Laboratories that measure out small volumes of costly reagents and samples need a disposable, low-retention pipette tip for 2 to 20 µL, without a filter. It fits a hand-held air-displacement pipette. Only the tip may touch the sample, and a fresh one is used each time. Users mount and eject hundreds a day, so both must be light work, and pushing harder must not jam the tip.

The pipette's shaft is fixed. Measured up from its end, it has a 5.05 mm nose, a cone from 3.03 to 4.15 mm, then a 5.2 mm seal land, free up to 7 mm. Both diameters are ±0.01 mm, and the end edge is rounded 0.15 mm. An ejector sleeve of 5.5 mm bore slides down the shaft. Tips hang in a 96-place rack, in 4.9 mm holes at 9 mm pitch, and are picked up there by the pipette.

We make plastic labware. We have extrusion, blow moulding, thermoforming, injection moulding, welding, clean-room packing and a toolroom, and we buy in rubber, filters, glass and turned metal.

| Need | Target or limit |
|---|---|
| Yearly volume | 20 million |
| Cost to make, unpacked | €0.01 |
| Sample | 20 µL, at least 10 mm from the shaft |
| Left behind after 20 µL of water | 0.2 µL at most |
| Volume marks | 2 and 10 µL, within 10% |
| Push to seat, airtight | 9 N at most |
| Force to release | 1 to 8 N |
| Point off the shaft's axis | 0.5 mm at most |
| Reach | Last 25 mm pass a 2.5 mm opening |
| Sideways touch at the point | 0.1 N, no lasting bend |
| Across | 7 mm at most |
| In the rack | 17 mm above the tray's top, 38 mm below; catches 0.2 mm a side |
| Mass | 0.2 g at most |
| Use | 4 to 40 °C; water, ethanol, dilute bleach |
| Sterilising | 121 °C, 20 minutes, off the pipette |

---

**What the tip has to withstand**

The tip weighs almost nothing and the sample weighs 0.02 g, so the loads come from the user. There are three: the 9 N push that seats the tip, with the rack's tray reacting it; the ejector's push on the mouth; and a 0.1 N touch against a tube wall, acting far from the shaft. The seal must work over the spread of sizes on both sides.

**One piece, in polypropylene**

A rubber ring in the socket would seal easily. It would also add 20 million rings and 20 million fitting steps a year against a one-cent target. The tip is therefore one moulding, and its own wall is the seal's spring.

Polystyrene is clear and cheap but softens below 121 °C. Polycarbonate stands the heat but costs more. Medical polypropylene stands the autoclave, water, ethanol and dilute bleach. It springs back from small stretches, and water wets it poorly. It is translucent enough to show the liquid. The grade is a soft one of about 930 MPa that also stands the autoclave; the seal needs it.

**Sealing without a wedge**

A tapered bore that jams on the shaft is the simplest socket. At 1.5° a side and a friction coefficient of 0.2, a 9 N push makes a 6.9 N ejection. A 20 N push makes about 15 N, so the heavy-handed user is punished.

Instead, a rounded bead grips the cylindrical land, and a separate shelf stops the shaft. The bead's bore is 5.15 mm, which gives 0.05 mm of press on the 5.2 mm land. The hoop strain is 0.05 / 5.15, about 1%. At 930 MPa that is 9 MPa, and about 18 MPa at the tightest press of 0.10 mm, against a yield of about 25 MPa. Once the bead is on the land, extra push goes into the shelf and not into the seal.

The bead sits 0.3 mm from the mouth, where the free edge gives most. There the squeeze is an estimated 15 N all round, against 22 N further in. This matters at the tight end. With the bead held to ±0.02 mm and the land to ±0.01 mm, the press runs from 0.02 to 0.08 mm, and autoclaving may add 0.02 mm. At 0.10 mm a bead further in would need 44 N × 0.2 = 8.8 N to eject, over the limit.

The soft resin is chosen for the same tight end. In a 1,400 MPa grade the bead at 0.10 mm of press would need 12.8 N to seat and 8.4 N to eject, over both limits. At 930 MPa it presses a third less: 12.8 × 930 / 1,400 = 8.5 N to seat and 8.4 × 930 / 1,400 = 5.6 N to eject.

A 45° lead-in opens the mouth to 5.50 mm, so it accepts a nose 0.22 mm off centre. The tray lets a tip shift only 0.125 mm.

**Keeping the point on the axis**

A bead alone is a pivot. A second support, a 5.09 mm band just above the shelf, surrounds the nose with 0.04 mm of play. Bead and band are almost 6 mm apart, so 0.02 mm of play a side becomes about 0.2 mm at the point. Between them the bore stands clear of the land, so only the bead grips it. The band has no tolerance yet: at the bead's ±0.02 mm, and 0.02 mm smaller from the autoclave, it would grip the largest nose by 0.01 mm. It must be made 0.02 mm wider and held to ±0.02 mm, which clears that nose by 0.01 mm and adds about 0.1 mm of play at the point.

The shelf is 6.2 mm from the mouth and steps in from 5.09 to 4.2 mm. Its flat meets the shaft's end over about 2.9 mm², so 9 N presses with 3 MPa.

**A slender end for the liquid**

One straight cone from the body to the orifice would be easy to mould. Its bore alone would be 2.9 mm across at 25 mm from the point, too wide for the 2.5 mm opening. So the body ends in a short funnel, and a slender taper runs from 2.35 mm outside down to 0.8 mm.

The bore below the funnel holds about 26.9 µL. A 20 µL charge stands 28 mm high, and its top is 14.7 mm from the shaft. The bore is 1.1 mm across at 28.5 mm from the mouth and 0.74 mm at 40.4 mm, which puts 10.0 and 2.0 µL below those places. Each is marked by a step of 0.025 mm a side on the outside only. Inside, the wetted bore has no step, and its slope changes by only half a degree at each mark.

The orifice is 0.35 mm. Surface tension there can hold 4 × 0.072 / 0.00035 = 820 Pa, three times the 275 Pa of a full column.

The taper's wall is between about 0.22 and 0.38 mm thick. A 0.1 N touch stresses it most just below the lower mark: 0.1 N × 8.1 mm / 0.146 mm³ = 5.6 MPa. It bends and springs back.

**Hanging in the rack**

The tip needs a shoulder wider than the 4.9 mm hole. A solid collar out to that width would be 0.9 mm thick against a 0.41 mm body wall. It would cool about five times more slowly and bring the mass close to 0.2 g. Twelve ribs do the job instead. Their ends, 15 mm from the mouth, measure 5.68 mm across and rest on the tray. They carry the 9 N mounting push at about 4 MPa, and they give the fingers a grip.

Six gussets below, one in line with every second rib, are 4.6 mm across at the top. They slope in to the taper, so they guide the tip into its hole and stiffen the neck.

**Moulding 20 million a year**

Injection moulding suits the volume: 32 cavities at an estimated 8 s need about 1,400 hours a year. Apart from the small gate marks, every outside diameter falls toward the point, so each cavity can be one unsplit block, with no seam along the tip. Socket, rim and rib crests have 0.5° of draft.

One polished core forms the whole bore. Its point enters a pilot hole in the cavity, which steadies it and shuts off the orifice. Two opposite gates at 5.9 mm from the mouth load the core evenly. They feed the thick ring at the shelf and leave their marks clear of the bead and the wetted bore.

The bead is an undercut. The core's 5.27 mm section must pass its 5.15 mm bore, a stretch of 2.3%. Warm polypropylene bears about 5%, and a 7° ramp eases the bead off. The core can be cut slightly smaller at the bead to allow for any set.

**From mould to rack**

Nothing is bought in except resin and its additive, and nothing is assembled. The tip is stripped from the core, checked for flash, straightness and an open orifice, and loaded point down into a tray.

**Check against the brief**

- **Volume:** met, on the estimated cycle.
- **Cost:** not costed. One piece, no fitted seal, thin walls and an unsplit cavity serve it.
- **Sample:** met; 20 µL stays 14.7 mm from the shaft.
- **Left behind:** to be tested. It rests on the polish and on 4% of a water-repellent additive in the resin, which isn't in the model yet and must be specified.
- **Marks:** met at 2.0 and 10.0 µL. They are faint, so legibility is to be tested.
- **Push to seat:** to be tested. The estimate is 4.2 N as drawn and 6.8 N at 0.08 mm of press. Autoclaving may add 0.02 mm of press, which takes the tightest tip to about 8.5 N, close to the limit. The softer grade also makes the loose end seal more lightly. Push and airtightness are to be tested at both ends of the press, fresh and autoclaved.
- **Release:** to be tested. The estimate is 2.7 N as drawn, 1.1 N at the loose end and 4.5 N at the tight end, which autoclaving could take to 5.6 N. The lowest barely clears 1 N, on an assumed friction, so release too is to be tested at both ends of the press, fresh and autoclaved. The loose hold is the price of a light seal.
- **Point off axis:** to be tested. Play gives about 0.2 mm; moulded bend adds to it.
- **Reach:** met; the last 28 mm pass a 2.5 mm opening.
- **Sideways touch:** met at 5.6 MPa, against about 25 MPa at yield.
- **Across:** met at 6.1 mm, over the rim.
- **Rack:** met; 15 mm above, 33.6 mm below, and a catch of 0.27 mm with the tip pushed to one side.
- **Mass:** met at 0.16 g.
- **Use and sterilising:** met by the choice of resin for the liquids and the autoclave's heat; the softer grade's fit and straightness after autoclaving are to be tested. Use at 4 and 40 °C isn't shown: cold stiffens the bead and can lift the tightest push over 9 N, and warmth can drop the loosest release under 1 N. Both must be worked out from the resin's modulus at those temperatures, and the bead's tolerance narrowed if they miss.

The tightest demand is on the toolroom. The seal depends on a moulded bore held to ±0.02 mm, so every cavity needs gauging.

design.py (build123d, millimetres) builds the pieces and their assembly, and ends with product, the parts list, where each made piece names the folder of its shop programs. Its other words: bodies: what moves as one, the first standing still; order: each copy with the way it comes from, and how far; yearly: how many are made in a year; spec: the ratings, loads, sizes and flows of such a product.

FILE: design.py
"""Low-retention pipette tip, 20 µL, with a cylindrical socket: one moulding in polypropylene."""
from math import atan, cos, degrees, radians, tan

from build123d import *


# Every _Z is a distance from the mouth, along the axis.
LENGTH = 48.6
DRAFT = 0.5

# Collar
RIM_D, RIM_Z = 6.1, 0.55  # the pipette's ejector pushes on its face
SOCKET_D, SOCKET_Z, SOCKET_END_Z = 5.95, 0.8, 6.5
BODY_D, BODY_Z = 4.8, 7.0  # floor between the ribs
RIBS, RIB_W, RIB_END_W, RIB_SINK = 12, 0.65, 0.5, 0.01  # the crests run on just under the socket's cone
SHOULDER_Z = 15.0  # the rib ends rest on a 96-place rack's tray: holes of 4.9 at 9 pitch
CREST_R, ROOT_R = 0.15, 0.1
GATES, GATE_D, GATE_H, GATE_Z = 2, 0.4, 0.05, 5.9  # gate marks beside the stop shelf

# Funnel and gussets
FUNNEL_D = 4.65
NECK_D, NECK_Z = 2.35, 17.3
GUSSETS, GUSSET_W, KNEE_W, TOE_W = 6, 0.55, 0.5, 0.4
GUSSET_D, KNEE_D, TOE_D, TOE_Z = 4.6, 4.55, 2.1, 20.8

# Taper, with a small step at each graduation
MARKS = [(1.85, 1.1, 28.5), (1.25, 0.74, 40.4)]  # diameter, bore, place; the bores give 10 µL and 2 µL
MARK_STEP, MARK_L = 0.05, 0.1
POINT_D = 0.8

# Socket for a cylindrical 20 µL pipette shaft of the LTS type: seal land and nose, each ±0.01
SHAFT_D, NOSE_D = 5.2, 5.05
LAND_Z, CONE_SLOPE = 2.05, 0.067  # where the seated shaft's land ends, and its cone's fall a side per mm
# The bead stands at the free edge, where the wall gives most: it seals and holds from 0.02 to 0.08 of press.
SEAL_PRESS, BEAD_Z, BEAD_R = 0.05, 0.3, 0.3  # on the diameter; the bead's bore is moulded to ±0.02
LEAD_ANGLE = 45
RAMP_ANGLE, RAMP_Z = 7, 0.8  # the bead strips off the core on this ramp, by half of the 5% that warm PP bears
BAND_PLAY, BAND_Z, BAND_LEAD = 0.04, 5.4, 0.15  # the band steadies the shaft's nose
SHELF_D, SHELF_Z = 4.2, 6.2  # stops the shaft's end

# Air space and wetted bore
BODY_BORE_D, FUNNEL_BORE_D = 4.0, 3.8
NECK_BORE_D, BLEND_R = 1.65, 1.0
ORIFICE_D = 0.35


def drafted(d, length):
    """What a diameter falls to over a length toward the point."""
    return d - 2 * length * tan(radians(DRAFT))


def flank(angle, length):
    """The bore on a cone that touches the bead, a length from its crest."""
    return BEAD_D + 2 * (BEAD_R - BEAD_R / cos(radians(angle)) + length * tan(radians(angle)))


SOCKET_END_D = drafted(SOCKET_D, SOCKET_END_Z - SOCKET_Z)
RIB_D = SOCKET_END_D - 2 * RIB_SINK
SHOULDER_D = drafted(RIB_D, SHOULDER_Z - SOCKET_END_Z)
GATE_R = drafted(SOCKET_D, GATE_Z - SOCKET_Z) / 2
BEAD_D, BAND_D = SHAFT_D - SEAL_PRESS, NOSE_D + BAND_PLAY
MOUTH_D, BORE_D = flank(LEAD_ANGLE, BEAD_Z), flank(RAMP_ANGLE, RAMP_Z - BEAD_Z)
FIN_TURN = 180 / RIBS


def half(*stations):
    """Points of a half section, from (diameter, place) pairs."""
    return [(d / 2, z) for d, z in stations]


def make_fin(foot_d, *stations):
    """A rib or gusset with a rounded crest, through (diameter over the crest, place, width) stations."""
    with BuildPart() as fin:
        for d, z, width in stations:
            with BuildSketch(Plane.XY.offset(z)):
                with Locations((foot_d / 2, 0)):
                    RectangleRounded((d - foot_d) / 2, width, CREST_R, align=(Align.MIN, Align.CENTER))
        loft(ruled=True)
    return fin.part


def make_outside():
    """The tip before it is hollowed."""
    steps = [s for d, _, z in MARKS for s in ((d, z), (d - MARK_STEP, z + MARK_L))]
    rib = make_fin(FUNNEL_BORE_D, (RIB_D, SOCKET_END_Z, RIB_W), (SHOULDER_D, SHOULDER_Z, RIB_END_W))
    gusset = make_fin(POINT_D, (GUSSET_D, SHOULDER_Z, GUSSET_W), (KNEE_D, NECK_Z, KNEE_W), (TOE_D, TOE_Z, TOE_W))
    with BuildPart() as outside:
        with BuildSketch(Plane.XZ):
            Polygon(*half((0, 0), (RIM_D, 0), (drafted(RIM_D, RIM_Z), RIM_Z), (SOCKET_D, SOCKET_Z),
                          (SOCKET_END_D, SOCKET_END_Z), (BODY_D, BODY_Z), (FUNNEL_D, SHOULDER_Z), (NECK_D, NECK_Z),
                          *steps, (POINT_D, LENGTH), (0, LENGTH)), align=None)
        revolve(axis=Axis.Z)
        with PolarLocations(0, RIBS, start_angle=-FIN_TURN):
            add(rib)
        fillet(outside.edges(Select.NEW).sort_by(SortBy.LENGTH)[-2 * RIBS:], ROOT_R)
        with PolarLocations(0, GUSSETS, start_angle=FIN_TURN):
            add(gusset)
    return outside.part


def make_bore(bead_set=0):
    """The passage from mouth to orifice, with no step where it is wetted. The core is bead_set smaller at the bead."""
    band_z = BAND_Z + BAND_LEAD
    with BuildPart() as bore:
        with BuildSketch(Plane.XZ) as section:
            with BuildLine():
                bead = CenterArc(((BEAD_D - bead_set) / 2 + BEAD_R, BEAD_Z), BEAD_R, 180 + LEAD_ANGLE, -LEAD_ANGLE - RAMP_ANGLE)
                Polyline(*half((0, LENGTH), (0, 0), (MOUTH_D - bead_set, 0)), bead @ 0)
                Polyline(bead @ 1, *half((BORE_D, RAMP_Z), (drafted(BORE_D, BAND_Z - RAMP_Z), BAND_Z),
                                         (drafted(BAND_D, band_z - SHELF_Z), band_z), (BAND_D, SHELF_Z), (SHELF_D, SHELF_Z),
                                         (BODY_BORE_D, SOCKET_END_Z), (FUNNEL_BORE_D, SHOULDER_Z), (NECK_BORE_D, NECK_Z),
                                         *((d, z) for _, d, z in MARKS), (ORIFICE_D, LENGTH), (0, LENGTH)))
            make_face()
            fillet(section.vertices().filter_by_position(Axis.Y, RAMP_Z, LAND_Z), BLEND_R)
            fillet(section.vertices().filter_by_position(Axis.Y, SHOULDER_Z, NECK_Z), BLEND_R)
            fillet(section.vertices().filter_by_position(Axis.Y, SHELF_Z, SOCKET_END_Z), ROOT_R)
        revolve(axis=Axis.Z)
    return bore.part


def make_tip():
    with BuildPart() as tip:
        add(make_outside())
        with Locations((0, 0, GATE_Z)), PolarLocations(GATE_R, GATES):
            Cylinder(GATE_D / 2, 2 * GATE_H, rotation=(0, 90, 0))
        add(make_bore(), mode=Mode.SUBTRACT)
    return tip.part


ROLL = 360 / RIBS
SHOULDER_H = CREST_R + Vector(SHOULDER_D / 2 - CREST_R, RIB_END_W / 2 - CREST_R).rotate(Axis.Z, -FIN_TURN).X
RIM_HEEL = drafted(RIM_D, RIM_Z) / 2
LEAN = degrees(atan((RIM_HEEL - SHOULDER_H) / (SHOULDER_Z - RIM_Z)))
LYING = Pos(RIM_Z, 0, 0) * Rot(0, 90 + LEAN, 0) * Pos(-RIM_HEEL, 0, -RIM_Z)


def place(z, r=0):
    return list((LYING * Pos(-r, 0, z)).position)


if __name__ == "__main__":
    assembly = Compound(children=[
        LYING * Rot(0, 0, ROLL) * make_tip(),  # Tip-1
    ])

GRIP = place((BODY_Z + SHOULDER_Z) / 2, SHOULDER_D / 2)
HANG = LENGTH - SHOULDER_Z
WEIGHT_N, SEAT_N = 0.0016, 9
PEAK_N, SEAL_N, EJECT_N = 4.2, 3.1, 2.7  # in PP of 930 MPa the stretched bead presses with 15 N all round; friction 0.2
CONE_TRAVEL, LAND_TRAVEL = SEAL_PRESS / 2 / CONE_SLOPE, LAND_Z - BEAD_Z  # the bead climbs the cone, then slides on the land
ON_LAND = SHELF_Z - LAND_TRAVEL

product = {
    "name": "Low-retention pipette tip, 20 µL",
    "yearly": 20_000_000,
    "pieces": {"Tip": {"folder": "tip", "material": "PP medical", "finish": "clear"}},  # a soft grade, about 930 MPa
    "bodies": {"tip": ["Tip-1"]},
    "order": [{"put": ["Tip-1"]}],
    "spec": {
        "size": [LENGTH, RIM_D, RIM_D],
        "grams": 0.16,
        "mates": [],  # socket and shoulder have the pipette maker's own sizes
        "wetted": ["Tip-1"],
        "meets": ["water", "ethanol", "bleach", "autoclave"],
        "range_c": [4, 121],  # used at 4 to 40; 121 only in the autoclave, off the shaft
        # Liquid enters and leaves by the orifice and fills only the taper; air fills the rest
        "flows": [{"of": "water", "bar": 0.01, "in": place(LENGTH - 0.5), "out": place(0.5), "bore": ORIFICE_D}],
        "loads": [{"on": "Tip-1", "newtons": SEAT_N, "way": [1, 0, 0], "at": place(SHELF_Z, (BAND_D + SHELF_D) / 4)}],
        "acts": [
            {"act": "lift", "mate": "bench", "from": 0, "to": 40, "grip": "Tip-1", "at": GRIP, "by": ["weight"],
             "curve": [[0, WEIGHT_N], [40, WEIGHT_N]], "source": "worked"},
            {"act": "tip into rack", "mate": "tip rack", "from": 0, "to": HANG, "grip": "Tip-1", "at": GRIP, "by": ["weight"],
             "curve": [[0, -WEIGHT_N], [HANG - 0.1, -WEIGHT_N], [HANG, 0]], "source": "worked"},
            {"act": "tip on", "mate": "pipette shaft", "from": 0, "to": SHELF_Z, "grip": "Tip-1", "at": GRIP,
             "by": ["seal bead on the shaft", "stop shelf"],
             "curve": [[0, 0], [ON_LAND - CONE_TRAVEL, 0], [ON_LAND, PEAK_N], [ON_LAND + BEAD_R, SEAL_N],
                       [SHELF_Z - 0.05, SEAL_N], [SHELF_Z, SEAT_N]],
             "source": "worked"},
            {"act": "tip from rack", "mate": "tip rack", "from": 0, "to": HANG, "grip": "Tip-1", "at": GRIP, "by": ["weight"],
             "curve": [[0, WEIGHT_N], [HANG, WEIGHT_N]], "source": "worked"},
            {"act": "tip eject", "mate": "pipette shaft", "from": 0, "to": SHELF_Z, "grip": "Tip-1",
             "at": place(0, (RIM_D + MOUTH_D) / 4), "by": ["seal bead on the shaft"],
             "curve": [[0, 0], [0.05, EJECT_N], [LAND_TRAVEL, EJECT_N], [LAND_TRAVEL + CONE_TRAVEL, 0], [SHELF_Z, 0]],
             "source": "worked"},
        ],
    },
}
